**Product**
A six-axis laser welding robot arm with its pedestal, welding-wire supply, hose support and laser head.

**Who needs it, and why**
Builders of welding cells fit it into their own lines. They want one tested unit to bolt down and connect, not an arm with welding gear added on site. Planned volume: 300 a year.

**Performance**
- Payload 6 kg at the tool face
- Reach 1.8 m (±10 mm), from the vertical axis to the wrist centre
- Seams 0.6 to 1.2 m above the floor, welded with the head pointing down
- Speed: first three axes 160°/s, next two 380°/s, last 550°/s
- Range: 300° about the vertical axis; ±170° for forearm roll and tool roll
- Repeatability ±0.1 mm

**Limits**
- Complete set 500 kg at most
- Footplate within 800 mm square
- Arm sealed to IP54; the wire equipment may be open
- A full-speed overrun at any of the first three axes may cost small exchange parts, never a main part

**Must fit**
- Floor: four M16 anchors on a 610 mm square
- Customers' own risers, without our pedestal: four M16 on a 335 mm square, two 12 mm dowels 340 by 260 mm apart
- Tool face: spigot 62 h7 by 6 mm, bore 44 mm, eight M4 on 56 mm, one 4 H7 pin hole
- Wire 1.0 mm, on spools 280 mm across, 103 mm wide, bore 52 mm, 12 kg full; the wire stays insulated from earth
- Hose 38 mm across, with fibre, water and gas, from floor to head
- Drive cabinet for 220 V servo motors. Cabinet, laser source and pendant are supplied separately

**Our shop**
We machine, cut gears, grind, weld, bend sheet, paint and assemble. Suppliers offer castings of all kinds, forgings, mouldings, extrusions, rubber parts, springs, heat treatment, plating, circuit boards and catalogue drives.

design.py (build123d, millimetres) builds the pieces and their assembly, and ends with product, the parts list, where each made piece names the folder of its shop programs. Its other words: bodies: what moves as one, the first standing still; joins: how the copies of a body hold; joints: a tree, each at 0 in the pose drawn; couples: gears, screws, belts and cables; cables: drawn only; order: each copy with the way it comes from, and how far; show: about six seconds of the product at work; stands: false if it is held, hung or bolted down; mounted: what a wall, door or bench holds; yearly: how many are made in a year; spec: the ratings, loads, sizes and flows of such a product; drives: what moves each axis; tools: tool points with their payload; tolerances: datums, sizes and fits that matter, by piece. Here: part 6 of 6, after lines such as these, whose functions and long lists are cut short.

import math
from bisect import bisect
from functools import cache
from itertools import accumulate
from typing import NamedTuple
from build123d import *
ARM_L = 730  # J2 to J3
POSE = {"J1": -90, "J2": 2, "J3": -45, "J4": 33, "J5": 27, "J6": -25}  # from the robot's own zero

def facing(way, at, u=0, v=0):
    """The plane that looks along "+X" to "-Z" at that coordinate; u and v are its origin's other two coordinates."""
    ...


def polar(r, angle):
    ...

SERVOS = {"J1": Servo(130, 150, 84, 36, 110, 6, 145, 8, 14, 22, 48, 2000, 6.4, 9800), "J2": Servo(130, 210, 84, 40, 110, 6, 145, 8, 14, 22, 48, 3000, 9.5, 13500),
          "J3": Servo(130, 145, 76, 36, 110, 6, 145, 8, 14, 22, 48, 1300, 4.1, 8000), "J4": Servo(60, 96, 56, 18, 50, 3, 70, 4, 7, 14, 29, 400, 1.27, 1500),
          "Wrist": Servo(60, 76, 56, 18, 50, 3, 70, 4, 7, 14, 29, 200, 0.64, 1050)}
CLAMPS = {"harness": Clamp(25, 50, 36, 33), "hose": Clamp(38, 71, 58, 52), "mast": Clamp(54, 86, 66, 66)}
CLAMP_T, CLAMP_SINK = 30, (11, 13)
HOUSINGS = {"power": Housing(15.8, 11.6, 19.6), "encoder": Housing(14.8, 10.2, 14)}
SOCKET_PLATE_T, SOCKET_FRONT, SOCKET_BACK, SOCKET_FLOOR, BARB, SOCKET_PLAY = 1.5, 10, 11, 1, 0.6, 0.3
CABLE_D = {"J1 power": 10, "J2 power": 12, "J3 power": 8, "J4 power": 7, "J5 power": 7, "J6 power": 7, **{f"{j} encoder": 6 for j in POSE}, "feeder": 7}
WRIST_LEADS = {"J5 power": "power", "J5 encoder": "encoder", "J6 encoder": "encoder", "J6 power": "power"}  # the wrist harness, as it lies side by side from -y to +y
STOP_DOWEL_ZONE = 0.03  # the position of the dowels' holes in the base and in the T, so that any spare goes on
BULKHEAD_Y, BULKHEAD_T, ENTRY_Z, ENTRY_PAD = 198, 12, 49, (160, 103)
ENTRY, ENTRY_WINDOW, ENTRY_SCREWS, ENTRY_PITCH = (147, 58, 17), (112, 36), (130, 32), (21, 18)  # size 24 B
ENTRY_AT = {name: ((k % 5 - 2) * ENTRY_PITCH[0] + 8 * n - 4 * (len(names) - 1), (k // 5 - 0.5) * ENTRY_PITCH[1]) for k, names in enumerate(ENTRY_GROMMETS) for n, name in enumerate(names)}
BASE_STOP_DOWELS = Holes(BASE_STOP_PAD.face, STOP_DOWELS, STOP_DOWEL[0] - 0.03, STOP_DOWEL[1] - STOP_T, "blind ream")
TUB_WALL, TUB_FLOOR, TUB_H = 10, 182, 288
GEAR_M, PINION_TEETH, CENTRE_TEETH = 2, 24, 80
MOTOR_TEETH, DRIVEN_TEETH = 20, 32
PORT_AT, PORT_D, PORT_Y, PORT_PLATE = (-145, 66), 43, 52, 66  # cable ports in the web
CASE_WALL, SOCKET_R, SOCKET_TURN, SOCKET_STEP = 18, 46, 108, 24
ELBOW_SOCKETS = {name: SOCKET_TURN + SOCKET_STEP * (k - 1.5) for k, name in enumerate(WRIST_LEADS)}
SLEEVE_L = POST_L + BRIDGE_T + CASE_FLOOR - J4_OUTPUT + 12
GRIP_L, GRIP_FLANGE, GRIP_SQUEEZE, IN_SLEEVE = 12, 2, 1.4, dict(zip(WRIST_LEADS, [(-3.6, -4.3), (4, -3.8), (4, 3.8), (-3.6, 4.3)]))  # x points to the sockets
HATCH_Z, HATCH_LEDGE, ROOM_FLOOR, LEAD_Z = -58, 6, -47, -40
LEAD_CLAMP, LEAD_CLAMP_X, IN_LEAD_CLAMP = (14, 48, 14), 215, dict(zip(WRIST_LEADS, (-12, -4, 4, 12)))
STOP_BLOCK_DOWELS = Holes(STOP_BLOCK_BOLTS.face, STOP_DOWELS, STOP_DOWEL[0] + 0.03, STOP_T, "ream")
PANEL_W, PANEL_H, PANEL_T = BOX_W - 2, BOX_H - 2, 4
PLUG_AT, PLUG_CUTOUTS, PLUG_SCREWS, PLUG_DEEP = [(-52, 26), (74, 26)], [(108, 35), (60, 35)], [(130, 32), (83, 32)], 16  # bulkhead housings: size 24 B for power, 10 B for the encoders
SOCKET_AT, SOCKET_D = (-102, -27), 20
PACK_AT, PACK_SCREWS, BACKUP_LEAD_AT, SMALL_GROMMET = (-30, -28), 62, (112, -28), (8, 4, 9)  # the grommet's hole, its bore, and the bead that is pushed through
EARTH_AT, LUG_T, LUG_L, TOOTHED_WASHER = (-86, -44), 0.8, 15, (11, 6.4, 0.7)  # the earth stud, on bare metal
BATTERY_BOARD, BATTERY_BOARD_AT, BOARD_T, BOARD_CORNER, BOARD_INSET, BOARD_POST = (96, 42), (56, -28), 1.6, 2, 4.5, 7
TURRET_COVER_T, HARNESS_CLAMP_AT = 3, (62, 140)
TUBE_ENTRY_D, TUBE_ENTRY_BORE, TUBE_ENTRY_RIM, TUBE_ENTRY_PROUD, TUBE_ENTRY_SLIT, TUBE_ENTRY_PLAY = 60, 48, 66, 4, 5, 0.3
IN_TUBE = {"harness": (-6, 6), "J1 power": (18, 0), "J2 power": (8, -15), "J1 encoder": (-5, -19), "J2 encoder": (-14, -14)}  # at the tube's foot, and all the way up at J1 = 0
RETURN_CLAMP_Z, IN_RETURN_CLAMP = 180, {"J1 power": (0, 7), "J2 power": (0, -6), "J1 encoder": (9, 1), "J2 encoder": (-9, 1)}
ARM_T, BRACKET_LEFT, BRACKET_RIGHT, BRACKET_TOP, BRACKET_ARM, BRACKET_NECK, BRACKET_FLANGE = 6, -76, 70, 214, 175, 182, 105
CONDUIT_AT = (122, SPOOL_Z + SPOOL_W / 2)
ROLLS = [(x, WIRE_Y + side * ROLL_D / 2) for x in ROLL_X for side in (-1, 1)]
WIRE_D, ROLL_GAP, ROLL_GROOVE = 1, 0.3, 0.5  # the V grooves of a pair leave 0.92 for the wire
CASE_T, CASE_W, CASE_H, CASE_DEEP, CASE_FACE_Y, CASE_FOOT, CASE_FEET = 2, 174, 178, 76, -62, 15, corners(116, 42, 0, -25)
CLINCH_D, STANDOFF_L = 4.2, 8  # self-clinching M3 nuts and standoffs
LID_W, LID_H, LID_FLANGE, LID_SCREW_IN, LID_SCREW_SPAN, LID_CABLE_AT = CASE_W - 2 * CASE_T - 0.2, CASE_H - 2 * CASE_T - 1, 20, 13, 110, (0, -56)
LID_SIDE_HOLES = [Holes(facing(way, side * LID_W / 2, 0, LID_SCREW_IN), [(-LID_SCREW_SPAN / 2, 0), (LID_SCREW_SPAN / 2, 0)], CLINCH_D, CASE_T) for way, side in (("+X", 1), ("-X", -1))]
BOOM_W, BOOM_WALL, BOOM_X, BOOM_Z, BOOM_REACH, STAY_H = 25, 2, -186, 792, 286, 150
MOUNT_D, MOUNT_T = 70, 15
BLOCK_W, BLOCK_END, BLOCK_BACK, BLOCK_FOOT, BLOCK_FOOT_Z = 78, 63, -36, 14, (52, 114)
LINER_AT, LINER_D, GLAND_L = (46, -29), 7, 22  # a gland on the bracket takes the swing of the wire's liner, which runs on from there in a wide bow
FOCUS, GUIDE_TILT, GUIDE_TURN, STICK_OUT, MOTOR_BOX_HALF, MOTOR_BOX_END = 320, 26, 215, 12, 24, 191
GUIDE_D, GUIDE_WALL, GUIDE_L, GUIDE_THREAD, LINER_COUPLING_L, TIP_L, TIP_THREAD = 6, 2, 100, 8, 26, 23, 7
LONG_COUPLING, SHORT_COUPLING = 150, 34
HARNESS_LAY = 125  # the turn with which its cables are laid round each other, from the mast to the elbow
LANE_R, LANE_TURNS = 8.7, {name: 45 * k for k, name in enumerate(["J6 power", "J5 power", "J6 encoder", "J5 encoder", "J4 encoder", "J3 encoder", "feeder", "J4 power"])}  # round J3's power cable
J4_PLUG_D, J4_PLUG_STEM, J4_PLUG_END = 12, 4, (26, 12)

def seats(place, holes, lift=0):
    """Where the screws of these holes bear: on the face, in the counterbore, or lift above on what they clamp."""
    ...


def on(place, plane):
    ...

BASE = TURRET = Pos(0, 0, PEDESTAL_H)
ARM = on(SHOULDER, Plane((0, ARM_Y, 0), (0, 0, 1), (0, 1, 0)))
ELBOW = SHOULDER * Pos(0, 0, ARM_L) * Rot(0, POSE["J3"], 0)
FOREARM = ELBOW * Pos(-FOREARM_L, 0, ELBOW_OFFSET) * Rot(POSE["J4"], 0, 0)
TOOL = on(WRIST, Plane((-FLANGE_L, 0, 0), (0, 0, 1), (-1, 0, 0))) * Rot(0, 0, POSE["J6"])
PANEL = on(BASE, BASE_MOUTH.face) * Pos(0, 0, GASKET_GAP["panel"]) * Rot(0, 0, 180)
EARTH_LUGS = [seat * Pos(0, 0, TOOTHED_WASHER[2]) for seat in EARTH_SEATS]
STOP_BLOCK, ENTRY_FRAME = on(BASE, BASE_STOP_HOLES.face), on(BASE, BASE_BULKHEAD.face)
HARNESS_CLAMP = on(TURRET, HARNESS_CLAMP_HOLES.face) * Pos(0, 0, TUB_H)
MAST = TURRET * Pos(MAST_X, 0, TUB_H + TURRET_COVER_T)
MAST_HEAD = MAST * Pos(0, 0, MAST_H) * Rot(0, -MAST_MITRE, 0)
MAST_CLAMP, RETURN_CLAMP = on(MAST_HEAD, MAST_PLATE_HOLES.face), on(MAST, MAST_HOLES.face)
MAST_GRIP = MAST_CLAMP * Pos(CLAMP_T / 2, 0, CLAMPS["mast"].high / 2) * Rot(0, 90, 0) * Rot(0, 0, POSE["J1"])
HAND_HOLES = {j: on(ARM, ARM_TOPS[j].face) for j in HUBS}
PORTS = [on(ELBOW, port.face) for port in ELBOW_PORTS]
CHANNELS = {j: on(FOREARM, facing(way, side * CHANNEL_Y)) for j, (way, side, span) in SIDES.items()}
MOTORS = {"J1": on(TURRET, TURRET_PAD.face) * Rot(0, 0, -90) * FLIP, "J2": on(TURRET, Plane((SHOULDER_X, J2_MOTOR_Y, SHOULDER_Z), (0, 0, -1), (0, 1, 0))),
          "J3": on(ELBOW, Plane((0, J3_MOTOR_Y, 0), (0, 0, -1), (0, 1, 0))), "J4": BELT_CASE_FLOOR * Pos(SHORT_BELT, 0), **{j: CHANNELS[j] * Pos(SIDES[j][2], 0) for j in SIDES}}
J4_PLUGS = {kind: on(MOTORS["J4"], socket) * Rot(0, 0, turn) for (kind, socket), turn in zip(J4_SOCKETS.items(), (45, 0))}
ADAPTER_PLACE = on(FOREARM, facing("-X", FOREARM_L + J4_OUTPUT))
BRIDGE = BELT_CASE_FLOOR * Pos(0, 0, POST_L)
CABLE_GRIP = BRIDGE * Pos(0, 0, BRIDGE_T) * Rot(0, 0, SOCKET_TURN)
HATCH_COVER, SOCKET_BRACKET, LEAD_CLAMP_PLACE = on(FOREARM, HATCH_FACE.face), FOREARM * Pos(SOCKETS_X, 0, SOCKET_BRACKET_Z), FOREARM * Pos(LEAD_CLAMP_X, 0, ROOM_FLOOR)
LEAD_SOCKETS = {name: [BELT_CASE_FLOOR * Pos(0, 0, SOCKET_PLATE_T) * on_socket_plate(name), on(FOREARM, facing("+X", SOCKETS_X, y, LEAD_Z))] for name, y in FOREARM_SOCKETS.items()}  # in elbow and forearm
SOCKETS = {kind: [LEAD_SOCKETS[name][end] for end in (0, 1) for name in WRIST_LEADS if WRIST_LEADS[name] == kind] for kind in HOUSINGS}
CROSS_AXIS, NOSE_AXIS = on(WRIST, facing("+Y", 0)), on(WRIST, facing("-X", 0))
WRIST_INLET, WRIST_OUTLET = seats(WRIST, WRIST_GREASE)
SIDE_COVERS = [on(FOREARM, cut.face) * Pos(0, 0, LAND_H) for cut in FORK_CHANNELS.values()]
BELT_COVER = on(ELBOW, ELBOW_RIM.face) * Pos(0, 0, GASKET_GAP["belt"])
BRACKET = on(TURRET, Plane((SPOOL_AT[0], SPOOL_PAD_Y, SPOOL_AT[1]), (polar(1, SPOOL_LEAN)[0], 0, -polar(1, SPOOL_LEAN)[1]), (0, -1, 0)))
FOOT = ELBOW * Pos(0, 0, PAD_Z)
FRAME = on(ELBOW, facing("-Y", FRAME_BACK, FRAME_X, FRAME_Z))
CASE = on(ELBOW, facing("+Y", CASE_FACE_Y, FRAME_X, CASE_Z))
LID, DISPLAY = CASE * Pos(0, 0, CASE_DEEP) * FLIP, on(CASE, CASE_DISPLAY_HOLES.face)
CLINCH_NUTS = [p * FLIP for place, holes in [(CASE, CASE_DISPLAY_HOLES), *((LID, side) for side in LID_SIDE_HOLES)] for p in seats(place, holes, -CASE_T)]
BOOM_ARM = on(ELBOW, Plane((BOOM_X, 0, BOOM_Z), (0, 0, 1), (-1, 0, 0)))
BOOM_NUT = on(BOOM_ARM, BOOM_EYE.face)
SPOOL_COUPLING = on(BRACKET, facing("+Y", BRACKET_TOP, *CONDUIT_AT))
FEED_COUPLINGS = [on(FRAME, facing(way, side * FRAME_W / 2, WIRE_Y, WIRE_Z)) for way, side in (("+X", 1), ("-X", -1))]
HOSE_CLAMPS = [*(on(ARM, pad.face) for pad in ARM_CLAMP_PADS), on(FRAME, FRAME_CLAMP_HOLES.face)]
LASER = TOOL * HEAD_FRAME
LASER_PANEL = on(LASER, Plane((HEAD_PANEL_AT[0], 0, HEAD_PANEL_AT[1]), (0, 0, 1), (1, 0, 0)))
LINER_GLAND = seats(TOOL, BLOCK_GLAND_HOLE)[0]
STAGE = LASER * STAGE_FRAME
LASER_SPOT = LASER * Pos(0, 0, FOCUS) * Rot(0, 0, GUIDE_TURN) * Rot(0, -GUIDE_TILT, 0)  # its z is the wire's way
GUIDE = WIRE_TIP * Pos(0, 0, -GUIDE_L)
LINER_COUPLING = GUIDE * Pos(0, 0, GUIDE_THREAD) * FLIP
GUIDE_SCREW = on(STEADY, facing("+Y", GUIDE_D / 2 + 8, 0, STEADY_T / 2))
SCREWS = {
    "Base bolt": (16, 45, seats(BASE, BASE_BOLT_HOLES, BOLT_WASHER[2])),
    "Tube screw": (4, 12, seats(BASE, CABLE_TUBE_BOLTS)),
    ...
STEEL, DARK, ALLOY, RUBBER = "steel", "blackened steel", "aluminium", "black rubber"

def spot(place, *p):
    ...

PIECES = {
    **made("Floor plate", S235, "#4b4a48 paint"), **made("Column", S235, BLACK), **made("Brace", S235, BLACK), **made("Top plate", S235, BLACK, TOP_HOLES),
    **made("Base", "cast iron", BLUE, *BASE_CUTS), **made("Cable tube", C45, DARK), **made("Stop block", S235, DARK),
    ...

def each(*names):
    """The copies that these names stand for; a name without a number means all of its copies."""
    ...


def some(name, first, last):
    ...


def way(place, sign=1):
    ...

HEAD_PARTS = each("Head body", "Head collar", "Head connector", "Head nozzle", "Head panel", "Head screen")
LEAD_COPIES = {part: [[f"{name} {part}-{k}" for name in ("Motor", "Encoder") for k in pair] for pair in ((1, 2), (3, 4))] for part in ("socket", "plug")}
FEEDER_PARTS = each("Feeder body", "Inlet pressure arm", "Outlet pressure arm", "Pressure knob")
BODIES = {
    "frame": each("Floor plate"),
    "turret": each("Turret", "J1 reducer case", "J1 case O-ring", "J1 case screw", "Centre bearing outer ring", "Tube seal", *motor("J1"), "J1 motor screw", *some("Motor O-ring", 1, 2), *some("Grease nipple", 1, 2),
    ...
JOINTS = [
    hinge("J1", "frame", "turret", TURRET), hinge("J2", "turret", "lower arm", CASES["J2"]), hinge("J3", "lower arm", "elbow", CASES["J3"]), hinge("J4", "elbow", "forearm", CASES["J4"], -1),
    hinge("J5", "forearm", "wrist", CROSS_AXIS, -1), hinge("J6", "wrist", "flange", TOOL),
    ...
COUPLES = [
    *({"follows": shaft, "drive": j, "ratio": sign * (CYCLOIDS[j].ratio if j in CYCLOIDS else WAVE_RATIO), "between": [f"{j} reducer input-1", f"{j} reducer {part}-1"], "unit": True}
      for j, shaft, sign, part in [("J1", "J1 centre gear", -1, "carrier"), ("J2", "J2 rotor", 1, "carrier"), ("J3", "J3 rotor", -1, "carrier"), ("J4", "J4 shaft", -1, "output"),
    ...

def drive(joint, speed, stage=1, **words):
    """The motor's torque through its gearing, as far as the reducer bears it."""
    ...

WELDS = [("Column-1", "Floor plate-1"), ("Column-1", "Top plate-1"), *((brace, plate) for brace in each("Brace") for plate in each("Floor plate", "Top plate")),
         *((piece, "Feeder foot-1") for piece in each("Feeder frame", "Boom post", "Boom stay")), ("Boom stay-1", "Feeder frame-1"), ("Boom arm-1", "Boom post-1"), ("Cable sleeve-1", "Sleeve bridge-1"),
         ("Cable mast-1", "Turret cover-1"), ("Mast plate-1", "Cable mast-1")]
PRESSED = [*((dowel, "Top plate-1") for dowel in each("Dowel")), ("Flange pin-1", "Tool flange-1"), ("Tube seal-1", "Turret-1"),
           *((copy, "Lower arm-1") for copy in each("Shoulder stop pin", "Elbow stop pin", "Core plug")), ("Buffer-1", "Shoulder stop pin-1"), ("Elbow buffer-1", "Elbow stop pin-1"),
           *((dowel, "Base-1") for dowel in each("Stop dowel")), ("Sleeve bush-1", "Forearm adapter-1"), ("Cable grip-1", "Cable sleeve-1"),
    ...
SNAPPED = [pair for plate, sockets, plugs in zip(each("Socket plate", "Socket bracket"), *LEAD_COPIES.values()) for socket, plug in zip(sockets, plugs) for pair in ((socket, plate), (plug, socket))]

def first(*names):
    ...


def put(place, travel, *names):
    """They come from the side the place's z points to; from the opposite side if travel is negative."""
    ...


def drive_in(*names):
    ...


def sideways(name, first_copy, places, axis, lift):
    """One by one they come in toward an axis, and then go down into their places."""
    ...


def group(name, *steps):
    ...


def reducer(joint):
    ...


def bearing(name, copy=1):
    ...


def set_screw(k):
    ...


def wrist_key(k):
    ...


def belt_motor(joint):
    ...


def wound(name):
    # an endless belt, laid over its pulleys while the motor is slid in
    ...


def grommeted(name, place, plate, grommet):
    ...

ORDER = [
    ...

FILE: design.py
    group("forearm", first("Forearm"),
          group("wrist", first("Wrist housing"), put(WRIST_INLET, 10, "Grease nipple-4", "Wrist plug"), put(CROSS_AXIS, 10, "Wrist O-ring"),
                group("J6 reducer", first(*reducer("J6")), put(NOSE_AXIS, -15, "Stub shaft"), *drive_in("Stub shaft screw"), put(NOSE_AXIS, -20, "Shim-2"), wrist_key(3), put(NOSE_AXIS, -20, "Mitre gear-2"), set_screw(6)),
                put(NOSE_AXIS, 90, "@J6 reducer"), *drive_in("J6 case screw"), put(TOOL, 20, "Tool flange"), *drive_in("Flange screw"), put(TOOL, 15, "Flange pin")),
          put(on(FOREARM, facing("-X", 0)), 110, "@wrist"), put(CHANNELS["J5"], 50, *reducer("J5")), *drive_in("J5 case screw"),
          # The first bearing is pressed onto the bare shaft, and into the seat by its outer ring; the second by both rings at once, while shaft and seat stand on a stepped anvil
          group("bearing seat", first("Bearing seat"), group("cross shaft", first("Cross shaft"), put(CROSS_AXIS, 60, *bearing("Shaft", 1))),
                put(CROSS_AXIS, -70, "@cross shaft"), put(CROSS_AXIS, 35, *bearing("Shaft", 2)),
                put(CROSS_AXIS, -20, "Shim-1"), wrist_key(1), put(CROSS_AXIS, -20, "Mitre gear-1"), set_screw(5),
                put(CROSS_AXIS, 30, "Shaft spacer"), wrist_key(2), put(CROSS_AXIS, 30, "Cross shaft pulley"), set_screw(4), put(CROSS_AXIS, -45, *bearing("Cheek"))),
          put(CROSS_AXIS, 70, "@bearing seat"), *drive_in("Wrist screw"), put(CHANNELS["J5"], 20, "Driven pulley"), *drive_in("J5 pulley screw"),
          *belt_motor("J5"), *belt_motor("J6"), wound("Short belt-2"), wound("Long belt"),
          *(put(place, 30, f"{name}-{k}") for k, place in enumerate(SIDE_COVERS, 1) for name in ("Side gasket", "Side cover")), *drive_in("J5 cover screw", "J6 cover screw"),
          group("socket bracket", first("Socket bracket"), put(SOCKETS["power"][-1], -25, *LEAD_COPIES["socket"][1])), put(HATCH_COVER, 35, "@socket bracket"), *drive_in("Socket bracket screw")),
    put(ADAPTER_PLACE, 30, "@forearm"), *sideways("Forearm screw", 1, SCREWS["Forearm screw"][2], ADAPTER_PLACE, 32),
    # The main harness is drawn in from the base, plugs first; its four sockets are pulled up through the belt case's floor and snapped into their plate
    *grommeted("front port", PORTS[0], "Port plate-1", "Grommet-3"), *grommeted("rear port", PORTS[1], "Port plate-2", "Grommet-4"), *drive_in("Front port screw", "Rear port screw"),
    put(J4_PLUGS["encoder"], 8, "J4 plug"), put(J4_PLUGS["power"], 8, "J4 power plug"),
    group("socket plate", first("Socket plate"), put(BRIDGE, -25, *LEAD_COPIES["socket"][0])), put(BRIDGE, 45, "@socket plate"), *drive_in("Socket plate screw"),
    # The wrist harness is fed down the sleeve, one plug after another, and taken up at the hatch
    {"put": LEAD_COPIES["plug"][1], "path": [way(SOCKETS["power"][-1], 11), way(HATCH_COVER, 40)]}, {"put": each("Lead clamp"), "path": [way(SOCKETS["power"][-1], -20), way(HATCH_COVER, 40)]},
    *drive_in("Lead clamp screw"), put(HATCH_COVER, 15, "Hatch cover"), *drive_in("Hatch screw"), put(BRIDGE, 20, "Cable grip"), put(BRIDGE, 30, *LEAD_COPIES["plug"][0]),
    put(BELT_COVER, 15, "Belt gasket"), put(BELT_COVER, 25, "Belt cover"), *drive_in("Belt cover screw"),
    *grommeted("shoulder cover", HAND_HOLES["J2"], "Shoulder cover", "Grommet-1"), *grommeted("elbow cover", HAND_HOLES["J3"], "Elbow cover", "Grommet-2"), *drive_in("Hand hole screw"),
    put(ARM, 20, *some("Hose clamp", 1, 2)), *drive_in("Hose clamp screw"),
    group("turret cover", first("Turret cover"), put(MAST, 20, "Cable mast"), put(MAST_HEAD, 20, "Mast plate"),
          put(TURRET, 10, "Tube entry"), put(TURRET, 20, "Harness clamp-1"), *drive_in("Harness clamp screw"), put(TURRET, -15, *some("Small nut", 1, 2))),
    put(TURRET, 30, "@turret cover"), *drive_in("Turret cover screw"), put(TURRET, 25, "Lifting eye"), put(TURRET, 15, "Hoist plug"),
    # With J1 at its zero the cables are combed straight, and clamped on the mast in a slack bow
    group("mast clamp", first("Mast clamp"), put(MAST_GRIP, 35, "Mast grip")), put(MAST_CLAMP, 20, "@mast clamp"), put(MAST_CLAMP, 80, "Mast clamp screw"),
    put(RETURN_CLAMP, 20, "Harness clamp-2"), *drive_in("Return clamp screw"), put(RETURN_CLAMP, -40, "Mast spacer"), put(RETURN_CLAMP, -15, *some("Small nut", 9, 10)),
    # The connector plate hangs on its service loops while the entry frame is screwed on
    put(PANEL, 110, "Entry frame"), *drive_in("Entry screw"), put(PANEL, 110, "Toothed washer-2"), put(PANEL, 110, "Earth lug-2"), *drive_in("Base earth screw"),

    group("connector plate", first("Connector plate"), put(PANEL, 30, "Power connector", "Signal connector"), *drive_in("Connector screw"), put(PANEL, 30, "User socket"), put(PANEL, -25, "Socket nut"),
          *drive_in("Earth screw"), put(PANEL, -15, "Toothed washer-1"), put(PANEL, -15, "Earth lug-1"), put(PANEL, -15, "Earth nut"),
          put(PANEL, 10, "Small grommet"), put(PANEL, 20, "Battery pack"), *drive_in("Battery screw"), put(PANEL, 10, "Board spacer"), put(PANEL, 10, "Battery board"), *drive_in("Battery board screw")),
    put(PANEL, 10, "Panel gasket"), put(PANEL, 40, "@connector plate"), *drive_in("Panel screw"), put(PANEL, 30, "Battery gasket"), put(PANEL, 40, "Battery cover"), *drive_in("Battery cover screw"),
    put(TOOL, 20, "Head mount"), *drive_in("Mount screw"), put(TOOL, 15, "Head dowel-1", "Diamond pin-1"),
    group("head bracket", first("Head bracket"), put(LASER_PANEL, 15, "Head dowel-2", "Diamond pin-2"), put(LINER_GLAND, 12, "Liner gland")), put(TOOL, 20, "@head bracket"), *drive_in("Head bracket screw"),
    put(LASER_PANEL, 20, *HEAD_PARTS), *drive_in("Head screw"), put(STAGE, 20, "Cross slide"), *drive_in("Cross slide screw"),
    group("wire guide", first("Guide steady"), put(GUIDE, -GUIDE_L, "Wire guide"), put(GUIDE_SCREW, 12, "Guide screw"), put(GUIDE, 10, "Wire tip"), put(LINER_COUPLING, 12, "Liner coupling")),
    put(STAGE * Rot(90, 0, 0), -60, "@wire guide"), *drive_in("Steady screw"),
    group("spool holder", first("Spool bracket"), put(SPOOL_COUPLING, 25, "Long coupling"), put(SPOOL_COUPLING, -20, "Nut-2"), put(BRACKET, 130, "Spool guard"), put(BRACKET, 140, "Spindle", "Spool hub"),
          put(BRACKET, -25, "Nut-1")),
    put(BRACKET, 30, "@spool holder"), *drive_in("Spool bracket screw"), put(BRACKET, 130, "Spool", "Wire coil"), put(BRACKET, 25, "Spool nut"),
    group("feeder", first("Feeder foot"), put(FOOT, 20, "Feeder frame"), put(FOOT, 60, "Boom post"), put(FOOT, 250, "Boom stay"), put(BOOM_ARM, 40, "Boom arm"), put(BOOM_NUT, -40, "Eye bolt"), put(BOOM_NUT, 15, "Eye bolt nut"),
          *(step for k, c in enumerate(FEED_COUPLINGS) for step in (put(c, 25, f"Short coupling-{k + 1}"), put(c, -18, f"Nut-{k + 3}"))),
          put(FRAME, -20, "Hose clamp-3"), *drive_in("Feeder clamp screw"), put(FRAME, 15, *some("Small nut", 3, 4)),
          group("box", first("Control box"), put(CASE, 5, *some("Clinch nut", 1, 4))), put(FOOT, 20, "Box spacer"), put(FOOT, 20, "@box"), *drive_in("Box screw"), put(FOOT, -15, *some("Small nut", 5, 8)),
          put(FRAME, 130, "Feeder insulator"), put(FRAME, 220, *FEEDER_PARTS, "Feed roll"), put(FRAME, -10, "Insulating bush"), put(FRAME, -10, "Small washer"), *drive_in("Feeder screw"),
          put(DISPLAY, 30, "Display", "Display screen"), *drive_in("Display screw"),
          group("lid", first("Box lid"), put(CLINCH_NUTS[4], 5, *some("Clinch nut", 5, 6)), put(CLINCH_NUTS[6], 5, *some("Clinch nut", 7, 8)), put(LID, -10, "Standoff"),
                put(LID, 10, "Grommet-5"), put(LID, 25, "Feeder board"), *drive_in("Feeder board screw")), put(LID, -30, "@lid"),
          put(on(LID, LID_SIDE_HOLES[0].face), 8, *some("Lid screw", 1, 2)), put(on(LID, LID_SIDE_HOLES[1].face), 8, *some("Lid screw", 3, 4))),
    put(FOOT, 20, "@feeder"), *drive_in("Foot screw"),
]


# ---------------------------------------------------------------- cables
def along(body, place, *points):
    """Stations of a cable on one body: x, y, z, and three more numbers where its direction is set."""
    return [(body, (place * Pos(*p[:3])).position, (place * Pos(*p[3:])).position - place.position if p[3:] else None) for p in points]


def aimed(stations):
    """A station without a direction takes that of the arc through it and its two neighbours."""
    def direction(k):
        chords = [b[1] - a[1] for a, b in zip(stations[max(k - 1, 0):k + 1], stations[max(k, 1):k + 2])]
        return sum((c / c.length ** 2 for c in chords), Vector())
    return [(body, p, (direction(k) if set_way is None else set_way).normalized()) for k, (body, p, set_way) in enumerate(stations)]


def lane(stations, r, turn, twist):
    """The stations of one cable in a bundle that twists evenly by so many degrees, r off its middle; turn counts from x where the bundle starts."""
    out, side, before = [], Vector(1, 0, 0), None
    run = [0, *accumulate((b[1] - a[1]).length for a, b in zip(stations, stations[1:]))]
    for (body, p, ahead), s in zip(aimed(stations), run):
        side = (side - (before + ahead) * side.dot(ahead) / (1 + before.dot(ahead)) if before else side - ahead * side.dot(ahead)).normalized()
        u, v = polar(r, turn + twist * s / run[-1])
        out.append((body, p + side * u + ahead.cross(side) * v, before := ahead))
    return out


def cable(d, *stretches, finish=RUBBER):
    return {"d": d, "finish": finish, "through": [[body, [round(v, 2) for v in p], [round(v, 4) for v in ahead]] for body, p, ahead in aimed([s for part in stretches for s in part])]}


def bend(centre, start, ahead, angle):
    """Points with their directions, every 45 degrees along an arc that leaves start toward ahead."""
    out, ahead = Vector(start) - Vector(centre), Vector(ahead).normalized()
    return [(*(Vector(centre) + out * cos + ahead * out.length * sin), *(ahead * cos - out.normalized() * sin)) for cos, sin in (polar(1, a) for a in range(0, angle + 1, 45))]


def from_plug(k, x, y):
    """From the back of a multipole connector, or of the round socket."""
    u, v = [*PLUG_AT, SOCKET_AT][k]
    return along("frame", PANEL, (u + x, v + y, PANEL_T - PLUG_DEEP, 0, 0, -1))


# Where each cable leaves its connector, and the service loop in which it lies in the box: the plate comes off by 120 and more before one is taut
SERVICE_LOOPS = {
    "J1 power": ((0, 30, 4), [(34, 258, 106), (71, 230, 113), (112, 230, 87), (117, 253, 47), (82, 270, 24), (36, 256, 30)]),
    "J2 power": ((0, 42, 7), [(19, 261, 106), (46, 231, 108), (93, 228, 89), (109, 255, 56), (88, 282, 32), (41, 283, 25), (10, 252, 33)]),
    "J3 power": ((0, 16, -3), [(103, 225, 109), (121, 216, 65), (95, 236, 33), (9, 240, 53)]),
    "J4 power": ((0, 6, 11), [(101, 247, 94), (117, 271, 38), (43, 271, 30), (35, 254, 50)]),
    "J5 power": ((0, -22, -8), [(59, 268, 70), (-26, 298, 27), (-52, 291, 79), (-25, 273, 98)]),
    "J6 power": ((0, -8, -7), [(34, 261, 61), (-39, 278, 41), (-36, 298, 96), (3, 269, 104)]),
    "J1 encoder": ((1, -23, -4), [(-58, 275, 91), (-110, 254, 76), (-107, 269, 29), (-30, 252, 33)]),
    "J2 encoder": ((1, -11, 12), [(-71, 271, 103), (-119, 258, 74), (-109, 264, 25), (-51, 249, 32)]),
    "J3 encoder": ((1, 19, 8), [(-97, 274, 101), (-118, 245, 84), (-109, 251, 27), (-53, 247, 41)]),
    "J4 encoder": ((1, 0, 6), [(-80, 269, 105), (-114, 227, 100), (-114, 242, 46), (-54, 255, 50)]),
    "J5 encoder": ((1, -20, 2), [(-62, 269, 104), (-107, 241, 114), (-106, 240, 46), (-53, 255, 42)]),
    "J6 encoder": ((1, 12, 8), [(-102, 259, 51), (-52, 281, 20), (-18, 258, 34), (-15, 241, 48)]),
    "feeder": ((2, 0, 0), [(81, 257, 56), (23, 246, 21), (-15, 284, 52), (20, 286, 86), (43, 268, 78)]),
}


def through_entry(name):
    poles, loop = SERVICE_LOOPS[name]
    return [*from_plug(*poles), *along("frame", BASE, *loop), *along("frame", ENTRY_FRAME, *((*ENTRY_AT[name], z, 0, 0, -1) for z in (ENTRY[2], -BULKHEAD_T)))]


# The middle of the stretch that takes J1's twist: from the tube's foot, through the cover's entry, to the grip on the mast. Nothing holds the cables in between
TUBE_FOOT_Z, TUBE_FOOT_R = 76, 48
J1_TWIST = [*along("frame", BASE, (0, 0, TUBE_FOOT_Z, 0, 0, 1)), *along("turret", TURRET, (0, 0, TUB_H + TURRET_COVER_T + TUBE_ENTRY_PROUD, 0, 0, 1)),
            *along("turret", MAST_GRIP, *((0, 0, z, 0, 0, 1) for z in (-180, -CLAMP_T)))]
# From that grip each motor lead loops over the mast's head to the clamp on its side
MAST_LOOPS = {
    "J1 power": [(165, -20, 598), (202, -23, 580), (216, -28, 535), (203, -34, 489)],
    "J2 power": [(160, -9, 609), (197, -9, 592), (216, -10, 556), (206, -20, 491)],
    "J1 encoder": [(155, 3, 611), (194, 1, 584), (207, -7, 544), (202, -22, 504)],
    "J2 encoder": [(157, 10, 615), (202, 4, 590), (215, 2, 540), (214, -14, 483)],
}


def up_the_tube(x, y):
    """Under the base's deck, up the J1 tube and on through the mast's grip, twisted as far as J1 stands off its zero."""
    return [*along("frame", BASE, *bend((x, TUBE_FOOT_R, TUBE_FOOT_Z), (x, TUBE_FOOT_R, TUBE_FOOT_Z - TUBE_FOOT_R + y), (0, -1, 0), 45)),
            *lane(J1_TWIST, math.hypot(x, y), math.degrees(math.atan2(y, x)), POSE["J1"]), *along("turret", MAST_GRIP, (x, y, GRIP_FLANGE, 0, 0, 1))]


def to_turret(name, under_deck):
    u, v = IN_RETURN_CLAMP[name]
    return [*through_entry(name), *along("frame", BASE, under_deck), *up_the_tube(*IN_TUBE[name]), *along("turret", TURRET, *MAST_LOOPS[name]),
            *along("turret", RETURN_CLAMP, *((side * CLAMP_T / 2, u, CLAMPS["harness"].high / 2 + v, -1, 0, 0) for side in (1, -1)))]


def to_plug(body, joint, encoder=False):
    """Into a large motor's power or encoder plug."""
    s = SERVOS[joint]
    return along(body, MOTORS[joint], (s.cap_d / 2 + 22, 0, -s.length - s.cap_l / 2, -1, 0, 0) if encoder else (s.frame / 2 + 38, 0, 36 - s.length, -1, 0, 0))


def to_cap(body, joint, turn, slant):
    """Into the side of a wrist motor's end cap, square on or slanting back along the motor."""
    s = SERVOS["Wrist"]
    return along(body, MOTORS[joint], (*polar(s.cap_d / 2 - 0.5, turn), -s.length - s.cap_l / 2, *polar(-1, turn), -slant))


# The harness has a moulded sleeve that fills each grommet; it is drawn in before its clamps and covers go on
HARNESS = [
    *along("turret", MAST_GRIP, (*IN_TUBE["harness"], GRIP_FLANGE, 0, 0, 1)), *along("turret", TURRET, (180, 26, 600), (221, 54, 560), (195, 56, 473), (127, 33, 404), (79, 57, 335)),
    *along("turret", HARNESS_CLAMP, *((x, 0, CLAMPS["harness"].high / 2, 1, 0, 0) for x in (-17, 17))),
    *along("turret", TURRET, (40, 230, 332), (-40, 292, 410), (-130, 278, 497)),
    *along("lower arm", ARM, (0, 0, 97, 0, 0, -1), (12, 9, 63), (44, 33, 43), (151, 53, 48), (380, 20, 44), (626, 46, 48), (694, 28, 38), (720, 9, 55), (ARM_L, 0, 87, 0, 0, 1)),  # past the stops' posts
    *along("elbow", ELBOW, (-40, 258, 18), (-112, 244, 51), (PORT_AT[0], 160, PORT_AT[1], 0, -1, 0), (PORT_AT[0], PORT_Y - 6, PORT_AT[1], 0, -1, 0))]


def in_harness(name):
    r, turn = LANE_R * (name in LANE_TURNS), LANE_TURNS.get(name, 0)
    (x, y), (u, v) = IN_TUBE["harness"], polar(r, turn)
    return [*through_entry(name), *up_the_tube(x + u, y + v), *lane(HARNESS, r, turn + POSE["J1"], HARNESS_LAY)[1:]]


def through_web(name):
    """A harness cable that runs on through the elbow's web and out of the front port."""
    body, p, ahead = in_harness(name)[-1]
    return [*in_harness(name), (body, p + ahead * (2 * PORT_Y - 2), ahead)]


def to_elbow_socket(name, *way_up):
    """A harness cable that turns up inside the elbow's web to the back of its socket, with slack to pull that out of the belt case."""
    return [*in_harness(name), *along("elbow", ELBOW, *way_up), *along("elbow", LEAD_SOCKETS[name][0], (0, 0, -SOCKET_BACK, 0, 0, 1))]


def wrist_harness(name):
    """From its plug in the belt case over the pulley into the grip, down the sleeve and the neck to the clamp, and to its plug in the hatch."""
    (u, v), y, (in_elbow, in_hatch) = IN_SLEEVE[name], IN_LEAD_CLAMP[name], LEAD_SOCKETS[name]
    back = (0, 0, SOCKET_FLOOR + HOUSINGS[WRIST_LEADS[name]].long)
    over_plug, mouth = Vector(*polar(SOCKET_R, ELBOW_SOCKETS[name] - SOCKET_TURN), GRIP_FLANGE), Vector(u, v, GRIP_FLANGE)
    return [*along("elbow", in_elbow, (*back, 0, 0, 1)), *along("elbow", CABLE_GRIP, *bend((over_plug + mouth) / 2, over_plug, (0, 0, 1), 180), (u, v, -GRIP_L, 0, 0, -1)),
            *along("forearm", CABLE_GRIP * Rot(0, 0, POSE["J4"] / 2), (u, v, -SLEEVE_L - 8, 0, 0, -1)), *along("forearm", FOREARM, (330, 0.8 * y, -24 - 0.5 * u)),
            *along("forearm", LEAD_CLAMP_PLACE, *((side * LEAD_CLAMP[0] / 2, y, LEAD_Z - ROOM_FLOOR, -1, 0, 0) for side in (1, -1))), *along("forearm", in_hatch, (*back, 0, 0, -1))]


def motor_lead(name, turn, slant, *way_round):
    """A wrist motor's own lead, from the back of its socket; to change the motor, the socket is pressed out of the bracket and leaves with it."""
    return [*along("forearm", LEAD_SOCKETS[name][1], (0, 0, -SOCKET_BACK, 0, 0, -1)), *along("forearm", FOREARM, *way_round), *to_cap("forearm", name[:2], turn, slant)]


def to_j4_plug(kind):
    return along("elbow", J4_PLUGS[kind], (J4_PLUG_END[0], 0, J4_PLUG_END[1], -1, 0, 0))


def in_clamp(body, k, ahead):
    return along(body, HOSE_CLAMPS[k], *((side * ahead * CLAMP_T / 2, 0, CLAMPS["hose"].high / 2, ahead, 0, 0) for side in (-1, 1)))


HOSE_BOOT_D, KINK_GUARD_D, HOOK_L = (52, 46), 18, 45
BOOM_CORD = Vector(-464, -6, 618), Vector(-450, -30, 402)  # where the elastic cord ends, and where its wire holds the hose
CONDUIT = aimed([*along("turret", SPOOL_COUPLING, (0, 0, LONG_COUPLING, 0, 0, 1)), *along("turret", Pos(), (393, -232, 1380), (486, -72, 1550), (567, 128, 1732), (579, 274, 1899), (442, 358, 2093)),
                 *along("elbow", ELBOW, (452, 153, 218), (334, 45, 322), (218, -12, 393)), *along("elbow", FEED_COUPLINGS[0], (0, 0, SHORT_COUPLING, 0, 0, -1))])
DRESS_HOSE = aimed([
    *along("frame", Pos(), (-40, 620, 20), (-300, 500, 21), (-380, 320, 20), (-402, 192, 48), (-420, 127, 137), (-407, 128, 291)), *along("turret", Pos(), (-333, 214, 410), (-263, 291, 528), (-245, 301, 684)),
    *along("lower arm", ARM, (-107, -61, 180), (114, -34, 135)), *in_clamp("lower arm", 0, 1), *in_clamp("lower arm", 1, 1), *along("lower arm", ARM, (732, 35, 128)),
    *along("elbow", ELBOW, (82, 199, 83), (119, 153, 201), (141, 145, 316), (105, 120, 427)), *in_clamp("elbow", 2, -1), *along("elbow", ELBOW, (-201, 66, 493), (-327, 43, 460), (-428, -20, 403), (-490, -49, 340)),
    *along("forearm", FOREARM, (320, -51, 78), (273, -160, 38), (197, -273, 88), (146, -288, 170), (97, -248, 229), (35, -169, 244), (-56, -81, 163)), *along("flange", LASER, (0, 0, -88, 0, 0, 1))])

# Supply, all from the cabinet, whose two-channel stop relay drops the drive power and the brakes:
#   servo stages 1 to 3, 220 V, 11 / 15 / 7 A and three times that for a moment: power connector, 40 A poles, two a phase for J2 -> power cables, 4 x 1.5 / 2.5 / 1 mm2 -> J1, J2 and J3 motors
#   servo stages 4 to 6, 220 V, 8 / 5 / 5 A peak: power connector, nine 16 A poles -> power cables, 4 x 0.5 + 2 x 0.25 mm2 -> J4's power plug; for J5 and J6 -> motor sockets in the belt case
#     -> wrist harness -> motor sockets in the hatch -> the motors' leads
#   earth: the fourth core of each of these cables, and power connector -> 2.5 mm2 each -> the plate's stud and the base's screw; the base's bare sole and bolts earth the pedestal
#   brakes, 24 V, 4 A in all, one output each: power connector, six 16 A poles and two returns -> a pair in each power cable
#   encoders, 5 V, 0.9 A in all, one serial input each: signal connector -> an encoder cable each, 3 x 2 x 0.14 mm2; for J5 and J6 through the encoder sockets and the wrist harness
#   encoder backup, 3.6 V, 1 mA: battery pack -> battery board -> signal connector -> all six encoders
#   feeder, 24 V, 3 A, with start, retract and speed signals: round socket -> feeder cable -> feeder board -> wire drive's motor, and 5 V 0.4 A -> its encoder and the display
#   head, 24 V, 2 A: with fibre, water and gas in the dress hose, from the laser source
CABLES = [
    cable(CABLE_D["J1 power"], to_turret("J1 power", (17, 104, 21)), along("turret", TURRET, (66, -48, 447), (6, -45, 405), (-49, -60, 363)), along("turret", MOTORS["J1"], (98, 10, -114, 0, -1, 0))),
    cable(CABLE_D["J2 power"], to_turret("J2 power", (5, 85, 16)), along("turret", TURRET, (52, -37, 448), (-22, -35, 394), (-105, -101, 373), (-126, -130, 358), (-158, -182, 364)), to_plug("turret", "J2")),
    cable(CABLE_D["J1 encoder"], to_turret("J1 encoder", (-14, 119, 25)), along("turret", TURRET, (67, -34, 469), (13, -38, 442), (-22, -62, 410)), along("turret", MOTORS["J1"], (59, 8.5, -168, 0, -1, 0))),
    cable(CABLE_D["J2 encoder"], to_turret("J2 encoder", (-25, 104, 21)), along("turret", TURRET, (60, -35, 436), (-3, -35, 391), (-57, -61, 348), (-104, -118, 330), (-150, -194, 346), (-170, -250, 405)), to_plug("turret", "J2", True)),
    cable(CABLE_D["J3 power"], through_web("J3 power"), along("elbow", ELBOW, (-140, -114, 41), (-108, -133, -38), (-60, -134, -83), (-13, -134, -87, 1, 0, 0))),
    cable(CABLE_D["J3 encoder"], through_web("J3 encoder"), along("elbow", ELBOW, (-132, -108, 26), (-98, -150, -26), (-52, -184, -50), (-8.5, -188, -52, 1, 0, 0))),
    cable(CABLE_D["J4 power"], through_web("J4 power"), along("elbow", ELBOW, (-140, -91, 87), (-145, -113, 126)), to_j4_plug("power")),
    cable(CABLE_D["J4 encoder"], through_web("J4 encoder"), along("elbow", ELBOW, (-161, -92, 59), (-176, -146, 110)), to_j4_plug("encoder")),
    cable(CABLE_D["J5 power"], to_elbow_socket("J5 power", (-202, -11, 74), (-206, -34, 117), (-205, -34, 123))),
    cable(CABLE_D["J5 encoder"], to_elbow_socket("J5 encoder", (-149, 25, 60), (-214, -33, 107), (-180, 0, 150))),
    cable(CABLE_D["J6 encoder"], to_elbow_socket("J6 encoder", (-176, 0, 64), (-220, -5, 111), (-197, 19, 154))),
    cable(CABLE_D["J6 power"], to_elbow_socket("J6 power", (-193, -14, 107), (-211, 18, 133), (-181, 48, 167))),
    *(cable(CABLE_D[name], wrist_harness(name)) for name in WRIST_LEADS),
    cable(6, motor_lead("J5 power", -112, 1.5, (111, -8, -44), (107, 7, -43))), cable(5, motor_lead("J5 encoder", -93, 1.5, (124, -1, -37))),
    cable(5, motor_lead("J6 encoder", 132, 0, (119, -1, -41), (118, -28, -33), (131, -39, -33))), cable(6, motor_lead("J6 power", 120, 0, (118, 18, -39), (115, -31, -37), (138, -41, -42))),
    cable(CABLE_D["feeder"], in_harness("feeder")[:-2],
          along("elbow", ELBOW, (-126, 182, 96), (-91, 152, 130), (-47, 150, 127), (-5, 150, 152), (47, 152, 178), (92, 164, 220), (116, 176, 320), (76, 154, 484), (0, 88, 574)),
          along("elbow", LID, (-6, LID_CABLE_AT[1] + 5, 0, 0, 0, 1), (-12, -22, 28), (-24, 0, STANDOFF_L + 12))),
    cable(7, along("elbow", LID, (24, 0, STANDOFF_L + 12), (12, -26, 30), (6, LID_CABLE_AT[1] - 5, 0, 0, 0, -1)),
          along("elbow", ELBOW, (-8, 96, 552), (26, 166, 476), (80, 150, 350), (70, 112, 292), (24, 100, 292), (-19, 110, 366, 0, 0, 1)), finish="#b5541c plastic"),
    cable(4, along("elbow", LID, (0, 44, STANDOFF_L + 8, 0, 0, 1), (0, 30, CASE_DEEP - 22, 0, 0, 1))),
    *(cable(1.6, along("frame", PANEL, (PACK_AT[0] + 15, PACK_AT[1] + 3 * y, PANEL_T + 18, 0, 0, 1), (4, -28 + 2 * y, 32), (22, -28 + y, PANEL_T + BOARD_POST + 8, 0, 0, -1)), finish=f"{colour} plastic")
      for y, colour in ((-1.25, "red"), (1.25, "black"))),
    cable(SMALL_GROMMET[1], along("frame", PANEL, *bend((BACKUP_LEAD_AT[0] - 14, BACKUP_LEAD_AT[1], 18), (BACKUP_LEAD_AT[0] - 28, BACKUP_LEAD_AT[1], 18), (0, 0, 1), 180), (*BACKUP_LEAD_AT, -4, 0, 0, -1)),
          along("frame", BASE, (-105, 277, 43), (-93, 264, 61)), along("frame", PANEL, (PLUG_AT[1][0] + 22, PLUG_AT[1][1] - 1, PANEL_T - PLUG_DEEP, 0, 0, 1)), finish="grey plastic"),
    cable(2.4, from_plug(0, -44, -12), along("frame", BASE, (77, 259, 71), (30, 295, 27)), along("frame", EARTH_LUGS[0], (LUG_L, 0, 2, -1, 0, 0)), finish="#7fb800 plastic"),
    cable(2.4, from_plug(0, -44, -6), along("frame", BASE, (97, 270, 95), (19, 285, 77), (-31, 264, 109), (7, 213, 97)), along("frame", EARTH_LUGS[1], (LUG_L, 0, 2, -1, 0, 0)), finish="#7fb800 plastic"),
    # Dress hose, the stepped boot that keeps its fibre from kinking at the head, and the elastic cord, hook and wire by which the boom holds it up
    cable(CLAMPS["hose"].bore, DRESS_HOSE), cable(HOSE_BOOT_D[0], DRESS_HOSE[-2:]), cable(HOSE_BOOT_D[1], DRESS_HOSE[-3:-1]),
    cable(14, along("elbow", BOOM_NUT, (0, 0, -BOOM_W - 25)), along("elbow", ELBOW, tuple(BOOM_CORD[0]))),
    cable(8, along("elbow", ELBOW, tuple(BOOM_CORD[0]), tuple(BOOM_CORD[0] + (BOOM_CORD[1] - BOOM_CORD[0]).normalized() * HOOK_L)), finish="stainless steel"),
    cable(2, along("elbow", ELBOW, *map(tuple, BOOM_CORD)), finish="stainless steel"),
    # The welding wire's conduit with its kink guard, and its liner; the conduit bows away behind the arm and is long enough for the lowest reach, and the liner's bows of R 100 leave the wire straight
    cable(14, CONDUIT), cable(KINK_GUARD_D, CONDUIT[-2:]),
    cable(LINER_D, along("elbow", FEED_COUPLINGS[1], (0, 0, SHORT_COUPLING, 0, 0, 1)), along("elbow", ELBOW, (-262, -6, 430), (-453, -32, 502), (-510, -54, 549), (-571, -125, 593), (-591, -149, 604), (-642, -226, 606)),
          along("forearm", FOREARM, (217, -96, 479), (193, -219, 376), (72, -208, 167), (21, -164, 118)), along("flange", LINER_GLAND, *((0, 0, z, 0, 0, -1) for z in (GLAND_L, MOUNT_T - BLOCK_END))),
          along("flange", LASER, (-66, -42, 140)), along("flange", LINER_COUPLING, (0, 0, LINER_COUPLING_L, 0, 0, -1)), finish="#f0481c plastic"),
    cable(WIRE_D, along("turret", BRACKET, (107.5, 10, CONDUIT_AT[1]), (CONDUIT_AT[0], BRACKET_TOP - 18, CONDUIT_AT[1], 0, 1, 0)), finish="stainless steel"),
    cable(WIRE_D, *(along("elbow", coupling, (0, 0, -18)) for coupling in FEED_COUPLINGS), finish="stainless steel"),
    cable(WIRE_D, along("flange", LASER_SPOT, (0, 0, -STICK_OUT), (0, 0, 0)), finish="stainless steel"),
]

product = {
    "name": "Six-axis laser welding robot",
    "yearly": 300,
    "pieces": PIECES,
    "bodies": BODIES,
    "joins": [*([*pair, "weld"] for pair in WELDS), *([*pair, "press"] for pair in PRESSED), *([*pair, "snap"] for pair in SNAPPED),
              ["Tube entry-1", "Turret cover-1", "snap"], ["Mast grip-1", "Mast clamp-1", "clamp"]],
    "joints": JOINTS,
    "couples": COUPLES,
    "drives": [drive("J1", 180, CENTRE_TEETH / PINION_TEETH), drive("J2", 180), drive("J3", 205), drive("J4", 430, DRIVEN_TEETH / MOTOR_TEETH), drive("J5", 430, DRIVEN_TEETH / MOTOR_TEETH),
               drive("J6", 630, **{"with": "J5"})],
    "tools": [{"on": "Tool flange-1", "at": spot(TOOL), "payload_kg": 6}],
    "tolerances": {name: {"features": [{"at": spot(seat, 0, 0, -holes.depth / 2), "d": holes.d, "size": "H7", "position": STOP_DOWEL_ZONE} for seat in seats(Pos(), holes)]}
                   for name, holes in (("Base", BASE_STOP_DOWELS), ("Stop block", STOP_BLOCK_DOWELS))},
    "cables": CABLES,
    "order": ORDER,
    "show": [{"move": {"J2": 14, "J3": 16, "J5": 20}, "seconds": 0.8},
             {"move": {"J1": 40, "J2": -8, "J3": 8, "J4": -33, "J5": 10, "J6": -60}, "seconds": 1.2},
             {"move": {"J1": -35, "J4": 20, "J6": 40, "spool": 60, **{f"roll {k + 1}": 400 * (-1) ** k for k in range(len(ROLLS))}}, "seconds": 2, "steady": True},
             {"move": {"J1": 0, "J2": 20, "J3": 30, "J4": -60, "J5": -70, "J6": -150}, "seconds": 1.2},
             {"move": {"J2": 0, "J3": 0, "J4": 0, "J5": 0, "J6": 0}, "seconds": 1.2}],
    "stands": False,
    "mounted": each("Floor plate", "Anchor"),
    "spec": {"grams": 407000, "ip": 54},  # the arm's rating; feeder and spool are open
}
